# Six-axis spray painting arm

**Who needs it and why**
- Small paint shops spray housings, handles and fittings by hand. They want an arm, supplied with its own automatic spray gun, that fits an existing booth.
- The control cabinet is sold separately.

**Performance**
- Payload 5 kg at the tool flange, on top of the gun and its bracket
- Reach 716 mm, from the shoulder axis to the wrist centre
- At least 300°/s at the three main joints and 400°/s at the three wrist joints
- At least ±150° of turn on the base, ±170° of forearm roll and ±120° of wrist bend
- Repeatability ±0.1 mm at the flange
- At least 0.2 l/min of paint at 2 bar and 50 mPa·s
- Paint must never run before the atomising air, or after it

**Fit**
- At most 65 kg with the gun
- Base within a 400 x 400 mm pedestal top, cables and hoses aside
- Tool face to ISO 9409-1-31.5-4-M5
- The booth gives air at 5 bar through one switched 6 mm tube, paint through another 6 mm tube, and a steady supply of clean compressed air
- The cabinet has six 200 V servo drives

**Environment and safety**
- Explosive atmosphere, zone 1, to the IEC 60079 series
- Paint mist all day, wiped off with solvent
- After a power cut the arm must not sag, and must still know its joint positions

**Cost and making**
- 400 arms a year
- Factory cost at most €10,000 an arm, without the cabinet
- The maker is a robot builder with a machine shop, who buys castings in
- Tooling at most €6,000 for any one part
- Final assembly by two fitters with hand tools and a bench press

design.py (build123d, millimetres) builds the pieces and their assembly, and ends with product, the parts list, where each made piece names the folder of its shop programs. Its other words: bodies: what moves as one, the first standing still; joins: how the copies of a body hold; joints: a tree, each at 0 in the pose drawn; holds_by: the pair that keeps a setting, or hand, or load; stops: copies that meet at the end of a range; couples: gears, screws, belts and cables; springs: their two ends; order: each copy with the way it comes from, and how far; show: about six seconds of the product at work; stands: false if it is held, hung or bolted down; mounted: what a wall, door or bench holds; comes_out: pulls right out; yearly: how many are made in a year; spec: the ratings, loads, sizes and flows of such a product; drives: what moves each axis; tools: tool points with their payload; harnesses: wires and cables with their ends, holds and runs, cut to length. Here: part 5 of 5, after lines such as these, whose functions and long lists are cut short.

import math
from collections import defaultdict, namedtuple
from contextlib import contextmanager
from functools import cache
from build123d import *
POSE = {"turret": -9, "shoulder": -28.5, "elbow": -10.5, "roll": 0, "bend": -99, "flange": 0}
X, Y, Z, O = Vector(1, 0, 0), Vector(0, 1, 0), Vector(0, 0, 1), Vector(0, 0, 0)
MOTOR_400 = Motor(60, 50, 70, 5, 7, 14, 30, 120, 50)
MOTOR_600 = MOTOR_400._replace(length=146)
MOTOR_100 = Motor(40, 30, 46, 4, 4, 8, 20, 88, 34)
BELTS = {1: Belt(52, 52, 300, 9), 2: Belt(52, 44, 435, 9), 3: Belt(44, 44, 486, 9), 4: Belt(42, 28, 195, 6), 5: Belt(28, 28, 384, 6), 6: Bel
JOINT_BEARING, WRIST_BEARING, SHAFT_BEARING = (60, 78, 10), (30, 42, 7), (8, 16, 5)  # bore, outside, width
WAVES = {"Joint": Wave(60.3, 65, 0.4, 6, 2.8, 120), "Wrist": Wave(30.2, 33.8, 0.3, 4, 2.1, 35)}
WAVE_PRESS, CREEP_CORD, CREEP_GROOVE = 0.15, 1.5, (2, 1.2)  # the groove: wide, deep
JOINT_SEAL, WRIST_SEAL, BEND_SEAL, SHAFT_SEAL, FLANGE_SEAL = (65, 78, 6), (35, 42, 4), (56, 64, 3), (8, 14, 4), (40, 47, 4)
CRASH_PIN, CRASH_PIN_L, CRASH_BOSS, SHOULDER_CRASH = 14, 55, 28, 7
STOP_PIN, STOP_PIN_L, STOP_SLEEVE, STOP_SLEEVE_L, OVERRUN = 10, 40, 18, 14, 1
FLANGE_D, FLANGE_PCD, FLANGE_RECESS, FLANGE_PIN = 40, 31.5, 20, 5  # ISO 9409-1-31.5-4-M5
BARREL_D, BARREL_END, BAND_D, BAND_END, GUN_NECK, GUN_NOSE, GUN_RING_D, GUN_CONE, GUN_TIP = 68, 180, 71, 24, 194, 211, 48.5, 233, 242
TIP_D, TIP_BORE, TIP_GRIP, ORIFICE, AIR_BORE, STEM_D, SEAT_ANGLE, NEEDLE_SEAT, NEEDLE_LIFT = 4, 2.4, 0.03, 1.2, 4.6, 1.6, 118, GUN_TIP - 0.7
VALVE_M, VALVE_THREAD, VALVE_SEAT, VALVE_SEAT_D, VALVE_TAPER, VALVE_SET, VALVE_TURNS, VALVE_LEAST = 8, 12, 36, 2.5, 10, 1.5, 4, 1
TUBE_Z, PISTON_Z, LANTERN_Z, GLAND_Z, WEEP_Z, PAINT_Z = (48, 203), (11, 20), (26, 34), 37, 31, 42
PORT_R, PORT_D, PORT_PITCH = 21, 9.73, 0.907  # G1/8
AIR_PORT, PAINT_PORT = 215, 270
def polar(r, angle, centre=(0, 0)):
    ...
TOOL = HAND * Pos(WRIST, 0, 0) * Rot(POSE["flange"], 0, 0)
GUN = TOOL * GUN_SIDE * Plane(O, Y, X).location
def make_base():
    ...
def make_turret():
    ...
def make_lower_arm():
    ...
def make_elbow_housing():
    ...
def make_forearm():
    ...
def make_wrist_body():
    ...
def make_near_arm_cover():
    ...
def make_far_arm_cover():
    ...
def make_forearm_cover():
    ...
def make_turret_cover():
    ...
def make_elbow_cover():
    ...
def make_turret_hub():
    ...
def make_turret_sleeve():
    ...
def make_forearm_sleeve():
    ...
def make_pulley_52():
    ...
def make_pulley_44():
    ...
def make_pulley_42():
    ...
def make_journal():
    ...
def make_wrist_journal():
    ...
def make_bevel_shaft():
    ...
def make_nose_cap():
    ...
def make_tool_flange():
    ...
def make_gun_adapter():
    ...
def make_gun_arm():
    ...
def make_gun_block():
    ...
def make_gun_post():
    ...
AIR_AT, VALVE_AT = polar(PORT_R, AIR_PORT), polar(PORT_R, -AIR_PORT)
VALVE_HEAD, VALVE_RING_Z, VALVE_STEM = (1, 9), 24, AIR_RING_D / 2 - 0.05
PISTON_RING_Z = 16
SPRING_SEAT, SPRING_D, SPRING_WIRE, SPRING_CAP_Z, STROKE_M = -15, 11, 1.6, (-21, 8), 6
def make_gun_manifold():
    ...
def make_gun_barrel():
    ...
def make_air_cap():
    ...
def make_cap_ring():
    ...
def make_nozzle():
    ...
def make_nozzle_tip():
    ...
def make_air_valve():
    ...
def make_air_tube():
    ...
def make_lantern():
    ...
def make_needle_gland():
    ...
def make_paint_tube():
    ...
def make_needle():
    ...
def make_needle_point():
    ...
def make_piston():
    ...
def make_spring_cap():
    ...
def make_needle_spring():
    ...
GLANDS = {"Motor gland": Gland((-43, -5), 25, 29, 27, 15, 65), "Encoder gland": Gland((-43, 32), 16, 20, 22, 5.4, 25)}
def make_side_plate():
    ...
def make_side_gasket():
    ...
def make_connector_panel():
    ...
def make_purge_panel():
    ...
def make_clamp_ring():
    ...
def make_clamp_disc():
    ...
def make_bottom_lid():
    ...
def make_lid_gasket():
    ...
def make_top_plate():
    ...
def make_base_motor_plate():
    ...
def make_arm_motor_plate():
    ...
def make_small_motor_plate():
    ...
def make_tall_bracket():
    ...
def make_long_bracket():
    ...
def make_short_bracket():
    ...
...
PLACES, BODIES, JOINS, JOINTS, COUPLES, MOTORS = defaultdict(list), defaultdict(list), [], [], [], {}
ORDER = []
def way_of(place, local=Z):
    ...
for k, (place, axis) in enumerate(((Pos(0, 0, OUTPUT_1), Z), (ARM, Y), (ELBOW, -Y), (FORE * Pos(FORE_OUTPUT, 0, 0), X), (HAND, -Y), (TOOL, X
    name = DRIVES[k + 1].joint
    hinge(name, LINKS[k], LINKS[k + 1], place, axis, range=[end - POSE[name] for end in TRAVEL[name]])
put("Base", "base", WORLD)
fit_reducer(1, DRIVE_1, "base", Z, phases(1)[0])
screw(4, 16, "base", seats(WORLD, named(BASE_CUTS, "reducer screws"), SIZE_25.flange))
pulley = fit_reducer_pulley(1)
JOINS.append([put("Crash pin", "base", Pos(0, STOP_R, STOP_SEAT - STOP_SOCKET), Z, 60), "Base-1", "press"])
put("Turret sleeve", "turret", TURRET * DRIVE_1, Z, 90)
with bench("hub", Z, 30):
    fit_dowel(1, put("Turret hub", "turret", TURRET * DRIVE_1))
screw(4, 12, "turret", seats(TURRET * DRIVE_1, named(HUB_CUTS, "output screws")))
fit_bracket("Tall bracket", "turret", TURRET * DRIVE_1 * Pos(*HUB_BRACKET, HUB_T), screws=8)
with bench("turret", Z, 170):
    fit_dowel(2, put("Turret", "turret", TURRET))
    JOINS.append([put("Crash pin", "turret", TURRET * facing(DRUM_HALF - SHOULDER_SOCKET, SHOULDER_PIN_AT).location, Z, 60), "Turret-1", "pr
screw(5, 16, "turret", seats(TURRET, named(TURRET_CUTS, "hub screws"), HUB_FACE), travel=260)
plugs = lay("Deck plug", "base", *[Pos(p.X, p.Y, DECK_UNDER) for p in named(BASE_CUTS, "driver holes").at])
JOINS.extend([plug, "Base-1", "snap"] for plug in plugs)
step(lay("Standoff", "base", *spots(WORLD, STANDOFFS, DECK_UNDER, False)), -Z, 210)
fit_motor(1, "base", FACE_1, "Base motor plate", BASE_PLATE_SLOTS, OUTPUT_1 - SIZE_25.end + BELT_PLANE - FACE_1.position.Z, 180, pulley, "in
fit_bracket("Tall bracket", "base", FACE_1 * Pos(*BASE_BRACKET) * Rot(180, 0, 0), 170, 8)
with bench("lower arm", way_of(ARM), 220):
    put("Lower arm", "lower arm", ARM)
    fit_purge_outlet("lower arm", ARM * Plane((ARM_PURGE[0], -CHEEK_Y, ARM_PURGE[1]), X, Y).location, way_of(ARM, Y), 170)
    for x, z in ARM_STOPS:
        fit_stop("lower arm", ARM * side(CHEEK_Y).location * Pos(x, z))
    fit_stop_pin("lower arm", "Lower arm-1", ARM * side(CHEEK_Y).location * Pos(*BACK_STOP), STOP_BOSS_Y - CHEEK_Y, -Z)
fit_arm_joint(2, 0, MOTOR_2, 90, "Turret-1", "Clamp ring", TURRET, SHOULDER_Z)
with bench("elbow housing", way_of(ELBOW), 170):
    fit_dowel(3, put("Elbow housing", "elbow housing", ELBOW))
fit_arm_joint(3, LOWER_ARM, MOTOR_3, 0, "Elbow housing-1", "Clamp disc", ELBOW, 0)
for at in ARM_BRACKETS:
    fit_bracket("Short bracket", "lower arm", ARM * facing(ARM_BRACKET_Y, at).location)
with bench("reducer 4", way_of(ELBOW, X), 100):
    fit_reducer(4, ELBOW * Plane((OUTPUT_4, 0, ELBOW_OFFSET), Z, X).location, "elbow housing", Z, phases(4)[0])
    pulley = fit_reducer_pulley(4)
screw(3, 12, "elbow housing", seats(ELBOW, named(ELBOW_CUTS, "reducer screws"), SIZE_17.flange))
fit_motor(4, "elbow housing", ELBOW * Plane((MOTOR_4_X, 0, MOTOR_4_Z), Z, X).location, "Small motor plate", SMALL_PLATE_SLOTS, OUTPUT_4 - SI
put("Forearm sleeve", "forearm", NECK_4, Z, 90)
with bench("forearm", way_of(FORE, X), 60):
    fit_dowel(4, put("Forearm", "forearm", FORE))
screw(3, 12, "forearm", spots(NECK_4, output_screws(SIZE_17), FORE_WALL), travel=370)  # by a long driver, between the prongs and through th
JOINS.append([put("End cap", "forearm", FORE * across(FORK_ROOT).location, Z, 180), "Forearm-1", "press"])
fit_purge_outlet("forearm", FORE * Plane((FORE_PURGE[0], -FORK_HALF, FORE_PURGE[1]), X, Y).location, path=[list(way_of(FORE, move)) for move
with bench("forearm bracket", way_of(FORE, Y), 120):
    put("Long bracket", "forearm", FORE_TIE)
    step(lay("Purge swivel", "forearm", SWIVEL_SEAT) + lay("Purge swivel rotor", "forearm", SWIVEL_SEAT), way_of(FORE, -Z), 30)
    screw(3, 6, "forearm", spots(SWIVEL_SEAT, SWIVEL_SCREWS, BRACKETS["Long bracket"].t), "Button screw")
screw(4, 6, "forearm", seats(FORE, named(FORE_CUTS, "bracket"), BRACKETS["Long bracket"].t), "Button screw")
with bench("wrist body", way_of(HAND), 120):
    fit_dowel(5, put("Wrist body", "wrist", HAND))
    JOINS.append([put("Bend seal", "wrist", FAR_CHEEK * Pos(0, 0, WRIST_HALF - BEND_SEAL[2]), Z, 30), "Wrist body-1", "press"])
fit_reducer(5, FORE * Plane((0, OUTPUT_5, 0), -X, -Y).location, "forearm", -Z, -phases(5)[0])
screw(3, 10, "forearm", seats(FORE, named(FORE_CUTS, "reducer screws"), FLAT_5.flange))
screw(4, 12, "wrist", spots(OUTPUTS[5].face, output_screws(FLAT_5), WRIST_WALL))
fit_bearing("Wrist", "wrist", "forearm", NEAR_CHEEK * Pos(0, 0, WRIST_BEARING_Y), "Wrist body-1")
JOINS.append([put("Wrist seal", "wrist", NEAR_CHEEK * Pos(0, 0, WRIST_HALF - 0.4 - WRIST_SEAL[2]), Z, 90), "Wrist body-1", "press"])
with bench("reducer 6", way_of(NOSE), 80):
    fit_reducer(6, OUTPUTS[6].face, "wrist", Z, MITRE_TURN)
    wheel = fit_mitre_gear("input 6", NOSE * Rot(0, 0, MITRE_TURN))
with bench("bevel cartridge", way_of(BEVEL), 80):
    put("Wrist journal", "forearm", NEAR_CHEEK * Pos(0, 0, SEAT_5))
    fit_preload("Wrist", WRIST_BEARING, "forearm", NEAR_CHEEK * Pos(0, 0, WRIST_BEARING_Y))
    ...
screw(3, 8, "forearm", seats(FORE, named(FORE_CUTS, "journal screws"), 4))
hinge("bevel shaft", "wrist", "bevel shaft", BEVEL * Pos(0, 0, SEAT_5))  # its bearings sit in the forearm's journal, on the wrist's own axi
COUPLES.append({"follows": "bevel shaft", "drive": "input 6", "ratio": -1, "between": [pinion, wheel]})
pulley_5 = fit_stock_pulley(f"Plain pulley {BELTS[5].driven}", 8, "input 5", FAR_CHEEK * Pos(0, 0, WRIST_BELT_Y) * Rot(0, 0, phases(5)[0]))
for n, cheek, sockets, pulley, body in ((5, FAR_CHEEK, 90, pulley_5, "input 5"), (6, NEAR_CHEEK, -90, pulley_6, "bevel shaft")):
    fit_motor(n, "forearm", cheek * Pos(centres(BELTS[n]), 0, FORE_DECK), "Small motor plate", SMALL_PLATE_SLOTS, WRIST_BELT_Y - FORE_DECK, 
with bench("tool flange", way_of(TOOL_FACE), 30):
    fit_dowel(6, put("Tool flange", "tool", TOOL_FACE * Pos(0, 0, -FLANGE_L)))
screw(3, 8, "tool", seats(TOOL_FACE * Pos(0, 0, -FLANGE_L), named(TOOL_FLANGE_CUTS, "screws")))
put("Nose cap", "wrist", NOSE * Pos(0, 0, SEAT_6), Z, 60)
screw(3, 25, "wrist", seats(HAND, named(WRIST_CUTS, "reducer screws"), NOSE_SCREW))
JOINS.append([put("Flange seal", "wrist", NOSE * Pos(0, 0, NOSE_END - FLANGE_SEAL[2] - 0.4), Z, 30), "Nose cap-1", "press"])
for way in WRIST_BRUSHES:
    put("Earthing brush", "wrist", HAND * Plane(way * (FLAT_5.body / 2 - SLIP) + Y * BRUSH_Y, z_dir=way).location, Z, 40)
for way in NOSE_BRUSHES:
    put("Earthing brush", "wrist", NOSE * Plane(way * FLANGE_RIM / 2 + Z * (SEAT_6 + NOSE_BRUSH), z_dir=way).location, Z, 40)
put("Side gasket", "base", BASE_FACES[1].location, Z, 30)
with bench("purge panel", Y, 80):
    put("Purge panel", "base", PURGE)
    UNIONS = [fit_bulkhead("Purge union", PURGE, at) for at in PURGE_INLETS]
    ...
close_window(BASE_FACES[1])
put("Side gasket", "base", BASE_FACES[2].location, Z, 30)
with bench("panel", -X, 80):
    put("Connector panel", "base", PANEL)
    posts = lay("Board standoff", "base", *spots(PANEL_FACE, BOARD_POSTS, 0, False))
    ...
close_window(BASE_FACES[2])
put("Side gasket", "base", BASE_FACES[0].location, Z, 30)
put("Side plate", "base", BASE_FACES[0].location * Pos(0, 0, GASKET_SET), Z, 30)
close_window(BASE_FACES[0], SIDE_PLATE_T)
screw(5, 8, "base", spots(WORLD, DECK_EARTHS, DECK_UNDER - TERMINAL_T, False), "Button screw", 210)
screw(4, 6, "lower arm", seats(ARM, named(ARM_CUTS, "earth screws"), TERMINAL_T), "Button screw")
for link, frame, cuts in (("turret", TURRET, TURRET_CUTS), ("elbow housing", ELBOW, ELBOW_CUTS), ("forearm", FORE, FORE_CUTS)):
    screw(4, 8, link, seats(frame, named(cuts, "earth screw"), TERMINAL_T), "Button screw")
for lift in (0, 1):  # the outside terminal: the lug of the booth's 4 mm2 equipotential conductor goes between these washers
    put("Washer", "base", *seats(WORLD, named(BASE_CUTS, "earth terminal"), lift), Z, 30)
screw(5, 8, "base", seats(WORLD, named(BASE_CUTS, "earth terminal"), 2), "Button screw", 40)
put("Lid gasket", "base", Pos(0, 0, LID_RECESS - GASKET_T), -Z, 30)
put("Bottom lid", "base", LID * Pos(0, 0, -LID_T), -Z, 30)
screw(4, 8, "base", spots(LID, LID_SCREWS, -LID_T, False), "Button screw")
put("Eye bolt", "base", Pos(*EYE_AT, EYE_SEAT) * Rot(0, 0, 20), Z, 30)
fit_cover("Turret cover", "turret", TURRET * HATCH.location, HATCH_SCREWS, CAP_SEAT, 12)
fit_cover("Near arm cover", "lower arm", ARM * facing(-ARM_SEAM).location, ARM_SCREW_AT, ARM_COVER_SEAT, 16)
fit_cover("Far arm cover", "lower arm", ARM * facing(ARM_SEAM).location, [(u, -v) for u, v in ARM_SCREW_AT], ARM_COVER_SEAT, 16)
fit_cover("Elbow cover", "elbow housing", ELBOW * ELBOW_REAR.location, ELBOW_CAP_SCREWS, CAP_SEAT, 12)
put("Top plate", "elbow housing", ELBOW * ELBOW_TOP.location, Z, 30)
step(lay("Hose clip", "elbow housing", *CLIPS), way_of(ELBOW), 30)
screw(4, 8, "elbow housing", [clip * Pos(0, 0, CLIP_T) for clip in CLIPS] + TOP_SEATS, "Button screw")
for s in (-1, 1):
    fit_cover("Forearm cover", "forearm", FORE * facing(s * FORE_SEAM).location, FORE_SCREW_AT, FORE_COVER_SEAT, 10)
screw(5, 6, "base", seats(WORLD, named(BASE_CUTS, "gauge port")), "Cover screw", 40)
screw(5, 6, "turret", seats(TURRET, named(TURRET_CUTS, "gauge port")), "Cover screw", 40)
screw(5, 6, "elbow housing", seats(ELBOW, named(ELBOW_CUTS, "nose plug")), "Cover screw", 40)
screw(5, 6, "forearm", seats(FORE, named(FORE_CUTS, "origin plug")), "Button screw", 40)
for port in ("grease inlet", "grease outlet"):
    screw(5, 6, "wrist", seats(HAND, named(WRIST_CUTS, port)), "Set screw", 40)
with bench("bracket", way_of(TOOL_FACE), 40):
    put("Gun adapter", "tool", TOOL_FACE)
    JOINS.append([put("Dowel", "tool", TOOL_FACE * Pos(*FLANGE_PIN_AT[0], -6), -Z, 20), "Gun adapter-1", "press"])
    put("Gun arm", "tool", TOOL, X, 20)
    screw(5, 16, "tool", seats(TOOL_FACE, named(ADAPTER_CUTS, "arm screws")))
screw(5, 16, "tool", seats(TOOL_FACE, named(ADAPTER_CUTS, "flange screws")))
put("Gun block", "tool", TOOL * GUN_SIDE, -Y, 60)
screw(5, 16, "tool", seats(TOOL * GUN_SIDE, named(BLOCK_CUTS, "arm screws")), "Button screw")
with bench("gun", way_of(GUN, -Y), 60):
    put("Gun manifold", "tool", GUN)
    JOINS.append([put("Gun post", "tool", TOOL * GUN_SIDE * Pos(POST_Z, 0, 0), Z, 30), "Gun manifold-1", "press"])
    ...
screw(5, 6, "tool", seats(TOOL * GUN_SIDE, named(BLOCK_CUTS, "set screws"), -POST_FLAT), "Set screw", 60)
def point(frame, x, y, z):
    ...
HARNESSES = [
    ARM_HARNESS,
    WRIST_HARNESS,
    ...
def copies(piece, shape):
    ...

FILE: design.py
if __name__ == "__main__":
    assembly = Compound(children=[
        *copies("Base", make_base()),  # Base
        *copies("Reducer 1 housing", make_reducer_housing(DRIVES[1].unit)),  # Reducer 1 housing
        *copies("Reducer 1 output", make_reducer_output(DRIVES[1].unit)),  # Reducer 1 output
        *copies("Reducer 1 input", make_reducer_input(DRIVES[1].unit)),  # Reducer 1 input
        *copies("Screw M4x16", make_cap_screw(4, 16)),  # Screw M4x16
        *copies("Pulley 52", make_pulley_52()),  # Pulley 52
        *copies("Screw M3x10", make_cap_screw(3, 10)),  # Screw M3x10
        *copies("Stop pad", make_stop_pad()),  # Stop pad
        *copies("Cover screw M8x25", make_cap_screw(8, 25)),  # Cover screw M8x25
        *copies("Dowel 10x40", make_dowel(STOP_PIN, STOP_PIN_L)),  # Dowel 10x40
        *copies("Crash pin", make_dowel(CRASH_PIN, CRASH_PIN_L)),  # Crash pin
        *copies("Stop sleeve", make_stop_sleeve()),  # Stop sleeve
        *copies("Dowel 4x10", make_dowel(4, 10)),  # Dowel 4x10
        *copies("Turret sleeve", make_turret_sleeve()),  # Turret sleeve
        *copies("Turret hub", make_turret_hub()),  # Turret hub
        *copies("Screw M4x12", make_cap_screw(4, 12)),  # Screw M4x12
        *copies("Tall bracket", make_tall_bracket()),  # Tall bracket
        *copies("Long bracket", make_long_bracket()),  # Long bracket
        *copies("Button screw M4x6", make_button_screw(4, 6)),  # Button screw M4x6
        *copies("Turret", make_turret()),  # Turret
        *copies("Deck plug", make_deck_plug()),  # Deck plug
        *copies("Standoff", make_standoff()),  # Standoff
        *copies("Motor 400 W", make_motor_housing(MOTOR_400)),  # Motor 400 W
        *copies("Rotor 400 W", make_motor_rotor(MOTOR_400)),  # Rotor 400 W
        *copies("Encoder 400 W", make_motor_encoder(MOTOR_400)),  # Encoder 400 W
        *copies("Base motor plate", make_base_motor_plate()),  # Base motor plate
        *copies("Screw M5x12", make_cap_screw(5, 12)),  # Screw M5x12
        *copies("Key 5x16", make_parallel_key(14)),  # Key 5x16
        *copies("Stock pulley 52", make_stock_pulley(52, 14)),  # Stock pulley 52
        *copies("Set screw M4x5", make_set_screw(4, 5)),  # Set screw M4x5
        *copies("Washer", make_washer()),  # Washer
        *copies("Belt 1", make_belt(BELTS[1])),  # Belt 1
        *copies("Lower arm", make_lower_arm()),  # Lower arm
        *copies("Reducer 2 housing", make_reducer_housing(DRIVES[2].unit)),  # Reducer 2 housing

        *copies("Reducer 2 output", make_reducer_output(DRIVES[2].unit)),  # Reducer 2 output
        *copies("Reducer 2 input", make_reducer_input(DRIVES[2].unit)),  # Reducer 2 input
        *copies("Clamp ring", make_clamp_ring()),  # Clamp ring
        *copies("Clamp disc", make_clamp_disc()),  # Clamp disc
        *copies("Joint bearing outer ring", make_outer_ring(*JOINT_BEARING)),  # Joint bearing outer ring
        *copies("Joint bearing inner ring", make_inner_ring(*JOINT_BEARING)),  # Joint bearing inner ring
        *copies("Joint seal", make_lip_seal(*JOINT_SEAL)),  # Joint seal
        *copies("Journal", make_journal()),  # Journal
        *copies("Arm motor plate", make_arm_motor_plate()),  # Arm motor plate
        *copies("Stock pulley 44", make_stock_pulley(44, 14)),  # Stock pulley 44
        *copies("Belt 2", make_belt(BELTS[2])),  # Belt 2
        *copies("Elbow housing", make_elbow_housing()),  # Elbow housing
        *copies("Reducer 3 housing", make_reducer_housing(DRIVES[3].unit)),  # Reducer 3 housing
        *copies("Reducer 3 output", make_reducer_output(DRIVES[3].unit)),  # Reducer 3 output
        *copies("Reducer 3 input", make_reducer_input(DRIVES[3].unit)),  # Reducer 3 input
        *copies("Screw M3x16", make_cap_screw(3, 16)),  # Screw M3x16
        *copies("Short bracket", make_short_bracket()),  # Short bracket
        *copies("Pulley 44", make_pulley_44()),  # Pulley 44
        *copies("Motor 600 W", make_motor_housing(MOTOR_600)),  # Motor 600 W
        *copies("Rotor 600 W", make_motor_rotor(MOTOR_600)),  # Rotor 600 W
        *copies("Encoder 600 W", make_motor_encoder(MOTOR_600)),  # Encoder 600 W
        *copies("Belt 3", make_belt(BELTS[3])),  # Belt 3
        *copies("Reducer 4 housing", make_reducer_housing(DRIVES[4].unit)),  # Reducer 4 housing
        *copies("Reducer 4 output", make_reducer_output(DRIVES[4].unit)),  # Reducer 4 output
        *copies("Reducer 4 input", make_reducer_input(DRIVES[4].unit)),  # Reducer 4 input
        *copies("Pulley 42", make_pulley_42()),  # Pulley 42
        *copies("Screw M3x12", make_cap_screw(3, 12)),  # Screw M3x12
        *copies("Motor 100 W", make_motor_housing(MOTOR_100)),  # Motor 100 W
        *copies("Rotor 100 W", make_motor_rotor(MOTOR_100)),  # Rotor 100 W
        *copies("Encoder 100 W", make_motor_encoder(MOTOR_100)),  # Encoder 100 W
        *copies("Small motor plate", make_small_motor_plate()),  # Small motor plate
        *copies("Screw M4x8", make_cap_screw(4, 8)),  # Screw M4x8
        *copies("Key 2x8", make_parallel_key(8)),  # Key 2x8
        *copies("Stock pulley 28", make_stock_pulley(28, 8)),  # Stock pulley 28
        *copies("Set screw M3x5", make_set_screw(3, 5)),  # Set screw M3x5
        *copies("Belt 4", make_belt(BELTS[4])),  # Belt 4
        *copies("Dowel 3x8", make_dowel(3, 8)),  # Dowel 3x8
        *copies("Forearm sleeve", make_forearm_sleeve()),  # Forearm sleeve
        *copies("Forearm", make_forearm()),  # Forearm
        *copies("End cap", make_end_cap()),  # End cap
        *copies("Wrist body", make_wrist_body()),  # Wrist body
        *copies("Reducer 5 housing", make_reducer_housing(DRIVES[5].unit)),  # Reducer 5 housing
        *copies("Reducer 5 output", make_reducer_output(DRIVES[5].unit)),  # Reducer 5 output
        *copies("Reducer 5 input", make_reducer_input(DRIVES[5].unit)),  # Reducer 5 input
        *copies("Wrist bearing outer ring", make_outer_ring(*WRIST_BEARING)),  # Wrist bearing outer ring
        *copies("Wrist bearing inner ring", make_inner_ring(*WRIST_BEARING)),  # Wrist bearing inner ring
        *copies("Wrist seal", make_lip_seal(*WRIST_SEAL)),  # Wrist seal
        *copies("Reducer 6 housing", make_reducer_housing(DRIVES[6].unit)),  # Reducer 6 housing
        *copies("Reducer 6 output", make_reducer_output(DRIVES[6].unit)),  # Reducer 6 output
        *copies("Reducer 6 input", make_reducer_input(DRIVES[6].unit)),  # Reducer 6 input
        *copies("Shim ring", make_shim_ring()),  # Shim ring
        *copies("Mitre gear", make_mitre_gear()),  # Mitre gear
        *copies("Wrist journal", make_wrist_journal()),  # Wrist journal
        *copies("Shaft seal", make_lip_seal(*SHAFT_SEAL)),  # Shaft seal
        *copies("Shaft bearing outer ring", make_outer_ring(*SHAFT_BEARING)),  # Shaft bearing outer ring
        *copies("Shaft bearing inner ring", make_inner_ring(*SHAFT_BEARING)),  # Shaft bearing inner ring
        *copies("Bevel shaft", make_bevel_shaft()),  # Bevel shaft
        *copies("Spacer ring", make_spacer_ring()),  # Spacer ring
        *copies("Plain pulley 28", make_stock_pulley(28, 8, False)),  # Plain pulley 28
        *copies("Screw M3x8", make_cap_screw(3, 8)),  # Screw M3x8
        *copies("Belt 5", make_belt(BELTS[5])),  # Belt 5
        *copies("Belt 6", make_belt(BELTS[6])),  # Belt 6
        *copies("Tool flange", make_tool_flange()),  # Tool flange
        *copies("Nose cap", make_nose_cap()),  # Nose cap
        *copies("Screw M3x25", make_cap_screw(3, 25)),  # Screw M3x25
        *copies("Flange seal", make_lip_seal(*FLANGE_SEAL)),  # Flange seal
        *copies("Earthing brush", make_earthing_brush()),  # Earthing brush
        *copies("Bend seal", make_lip_seal(*BEND_SEAL)),  # Bend seal
        *copies("Joint wave spring", make_wave_spring(WAVES["Joint"])),  # Joint wave spring
        *copies("Wrist wave spring", make_wave_spring(WAVES["Wrist"])),  # Wrist wave spring
        *copies("Joint O-ring", make_o_ring(JOINT_BEARING[0] - 2 * CREEP_CORD, CREEP_CORD)),  # Joint O-ring
        *copies("Wrist O-ring", make_o_ring(WRIST_BEARING[0] - 2 * CREEP_CORD, CREEP_CORD)),  # Wrist O-ring
        *copies("Side gasket", make_side_gasket()),  # Side gasket
        *copies("Purge panel", make_purge_panel()),  # Purge panel
        *copies("Purge union", make_purge_union()),  # Purge union
        *copies("Purge outlet", make_outlet_body()),  # Purge outlet
        *copies("Purge outlet collar", make_outlet_collar()),  # Purge outlet collar
        *copies("Interlock socket", make_interlock_shell()),  # Interlock socket
        *copies("Interlock insert", make_interlock_insert()),  # Interlock insert
        *copies("Interlock contacts", make_interlock_contacts()),  # Interlock contacts
        *copies("Interlock nut", make_interlock_nut()),  # Interlock nut
        *copies("Exhaust valve", make_exhaust_valve()),  # Exhaust valve
        *copies("Pressure switch", make_pressure_switch()),  # Pressure switch
        *copies("Panel nut M12", make_panel_nut(12)),  # Panel nut M12
        *copies("Panel nut M20", make_panel_nut(20)),  # Panel nut M20
        *copies("Connector panel", make_connector_panel()),  # Connector panel
        *copies("Board standoff", make_board_standoff()),  # Board standoff
        *copies("Panel nut M16", make_panel_nut(16)),  # Panel nut M16
        *copies("Panel nut M25", make_panel_nut(25)),  # Panel nut M25
        *copies("Motor gland", make_cable_gland(GLANDS["Motor gland"])),  # Motor gland
        *copies("Encoder gland", make_cable_gland(GLANDS["Encoder gland"])),  # Encoder gland
        *copies("Nut", make_nut()),  # Nut
        *copies("Purge swivel", make_swivel_body()),  # Purge swivel
        *copies("Purge swivel rotor", make_swivel_rotor()),  # Purge swivel rotor
        *copies("Button screw M5x8", make_button_screw(5, 8)),  # Button screw M5x8
        *copies("Battery board", make_battery_board()),  # Battery board
        *copies("Battery", make_battery()),  # Battery
        *copies("Button screw M3x6", make_button_screw(3, 6)),  # Button screw M3x6
        *copies("Button screw M4x8", make_button_screw(4, 8)),  # Button screw M4x8
        *copies("Side plate", make_side_plate()),  # Side plate
        *copies("Lid gasket", make_lid_gasket()),  # Lid gasket
        *copies("Bottom lid", make_bottom_lid()),  # Bottom lid
        *copies("Eye bolt", make_eye_bolt()),  # Eye bolt
        *copies("Turret cover", make_turret_cover()),  # Turret cover
        *copies("Cover screw M4x12", make_cap_screw(4, 12)),  # Cover screw M4x12
        *copies("Near arm cover", make_near_arm_cover()),  # Near arm cover
        *copies("Cover screw M4x16", make_cap_screw(4, 16)),  # Cover screw M4x16
        *copies("Far arm cover", make_far_arm_cover()),  # Far arm cover
        *copies("Elbow cover", make_elbow_cover()),  # Elbow cover
        *copies("Top plate", make_top_plate()),  # Top plate
        *copies("Hose clip", make_hose_clip()),  # Hose clip
        *copies("Forearm cover", make_forearm_cover()),  # Forearm cover
        *copies("Cover screw M4x10", make_cap_screw(4, 10)),  # Cover screw M4x10
        *copies("Cover screw M5x6", make_cap_screw(5, 6)),  # Cover screw M5x6
        *copies("Button screw M5x6", make_button_screw(5, 6)),  # Button screw M5x6
        *copies("Set screw M5x6", make_set_screw(5, 6)),  # Set screw M5x6
        *copies("Gun adapter", make_gun_adapter()),  # Gun adapter
        *copies("Dowel", make_dowel(FLANGE_PIN, 12)),  # Dowel
        *copies("Gun arm", make_gun_arm()),  # Gun arm
        *copies("Screw M5x16", make_cap_screw(5, 16)),  # Screw M5x16
        *copies("Gun block", make_gun_block()),  # Gun block
        *copies("Button screw M5x16", make_button_screw(5, 16)),  # Button screw M5x16
        *copies("Gun manifold", make_gun_manifold()),  # Gun manifold
        *copies("Dowel 4x16", make_dowel(4, 16)),  # Dowel 4x16
        *copies("Set screw M4x4", make_set_screw(4, 4)),  # Set screw M4x4
        *copies("Needle O-ring", make_o_ring(4, 1.5)),  # Needle O-ring
        *copies("Lantern", make_lantern()),  # Lantern
        *copies("Needle packing", make_needle_packing()),  # Needle packing
        *copies("Needle gland", make_needle_gland()),  # Needle gland
        *copies("Paint tube", make_paint_tube()),  # Paint tube
        *copies("Nozzle washer", make_nozzle_washer()),  # Nozzle washer
        *copies("Air tube", make_air_tube()),  # Air tube
        *copies("Tube O-ring", make_o_ring(20, 2)),  # Tube O-ring
        *copies("Nozzle", make_nozzle()),  # Nozzle
        *copies("Nozzle tip", make_nozzle_tip()),  # Nozzle tip
        *copies("Air valve", make_air_valve()),  # Air valve
        *copies("Valve O-ring", make_o_ring(4, 1.5)),  # Valve O-ring
        *copies("Needle", make_needle()),  # Needle
        *copies("Needle point", make_needle_point()),  # Needle point
        *copies("Piston", make_piston()),  # Piston
        *copies("Piston O-ring", make_o_ring(16, 2)),  # Piston O-ring
        *copies("Needle spring", make_needle_spring()),  # Needle spring
        *copies("Spring cap", make_spring_cap()),  # Spring cap
        *copies("Set screw M6x10", make_set_screw(6, 10)),  # Set screw M6x10
        *copies("Barrel O-ring", make_o_ring(57, 2)),  # Barrel O-ring
        *copies("Gun barrel", make_gun_barrel()),  # Gun barrel
        *copies("Air cap", make_air_cap()),  # Air cap
        *copies("Cap ring", make_cap_ring()),  # Cap ring
        *copies("Air fitting", make_air_fitting()),  # Air fitting
        *copies("Paint fitting", make_paint_fitting()),  # Paint fitting
        *copies("Gun post", make_gun_post()),  # Gun post
    ])

product = {
    "name": "Six-axis spray painting arm",
    "yearly": 400,
    "pieces": PIECES,
    "bodies": dict(BODIES),
    "joins": JOINS,
    "joints": JOINTS + [
        {"name": "needle", "type": "slide", "on": "tool", "moves": "needle", "at": point(GUN, 0, 0, PISTON_RING_Z), "axis": list(way_of(GUN, -Z)), "range": [0, NEEDLE_LIFT]},
        {"name": "air valve", "type": "screw", "pitch": 1, "on": "tool", "moves": "air valve", "at": point(GUN, *VALVE_AT, VALVE_THREAD / 2), "axis": list(way_of(GUN)),
         "range": [-360 * (VALVE_HEAD[1] + 0.5), 360 * (VALVE_SET - VALVE_LEAST)], "comes_out": True, "holds_by": ["Valve O-ring-1", "Gun manifold-1"]},
    ],
    "stops": [
        {"joint": "needle", "at": 0, "between": ["Needle point-1", "Nozzle tip-1"]},
        {"joint": "needle", "at": NEEDLE_LIFT, "between": ["Piston-1", STROKE_SCREW]},
        {"joint": "air valve", "at": 360 * (VALVE_SET - VALVE_LEAST), "between": ["Air valve-1", "Gun manifold-1"]},
    ],
    "springs": [{"copy": "Needle spring-1", "from": ["tool", point(GUN, 0, 0, SPRING_SEAT)], "to": ["needle", point(GUN, 0, 0, PISTON_Z[0])]}],
    "couples": COUPLES,
    "drives": [{"joint": d.joint, "by": MOTORS[n][0][:2], "rated": d.rated, "peak": d.peak, "speed": d.speed, "brake": True, **({"with": "bend"} if n == 6 else {})} for n, d in DRIVES.items()],
    "tools": [{"on": "Tool flange-1", "at": list(TOOL.position), "payload_kg": 5}],
    "harnesses": HARNESSES,
    "order": ORDER,
    "show": [
        {"move": {"turret": -60, "shoulder": 35, "elbow": 25, "roll": -20, "bend": 22, "flange": -30}, "seconds": 1.2},
        {"move": {"needle": NEEDLE_LIFT}, "seconds": 0.2},
        {"move": {"turret": 70, "roll": 20, "flange": 30}, "seconds": 1.6},
        {"move": {"shoulder": 68, "elbow": 10, "bend": 70}, "seconds": 0.7},
        {"move": {"turret": -60, "roll": -20, "flange": -30}, "seconds": 1.6},
        {"move": {"turret": -20, "shoulder": 50, "elbow": 55, "roll": 80, "bend": 40, "flange": 0}, "seconds": 1},
        {"move": {"needle": 0}, "seconds": 0.2},
        {"move": {name: 0 for name in POSE}, "seconds": 1.2},
    ],
    "stands": False,
    "mounted": ["Base-1"],
    "spec": {
        "grams": 58700,
        "volts": 200,
        "mates": [["Tool flange-1", "PCD 31.5"]],
        "loads": [{"in": "Air tube-1", "bar": 6}],
        "flows": [
            {"of": "air", "bar": 5, "in": point(GUN, *AIR_AT, 14), "out": point(GUN, 5, 0, 226), "open": {"air valve": 360 * (VALVE_SET - VALVE_TURNS)}},
            {"of": "paint", "bar": 2, "in": point(GUN, *polar(PORT_R, PAINT_PORT), 14), "out": point(GUN, 0.45, 0, GUN_TIP - 0.1), "open": {"needle": NEEDLE_LIFT}, "shut": {"needle": 0}},
        ],
    },
}
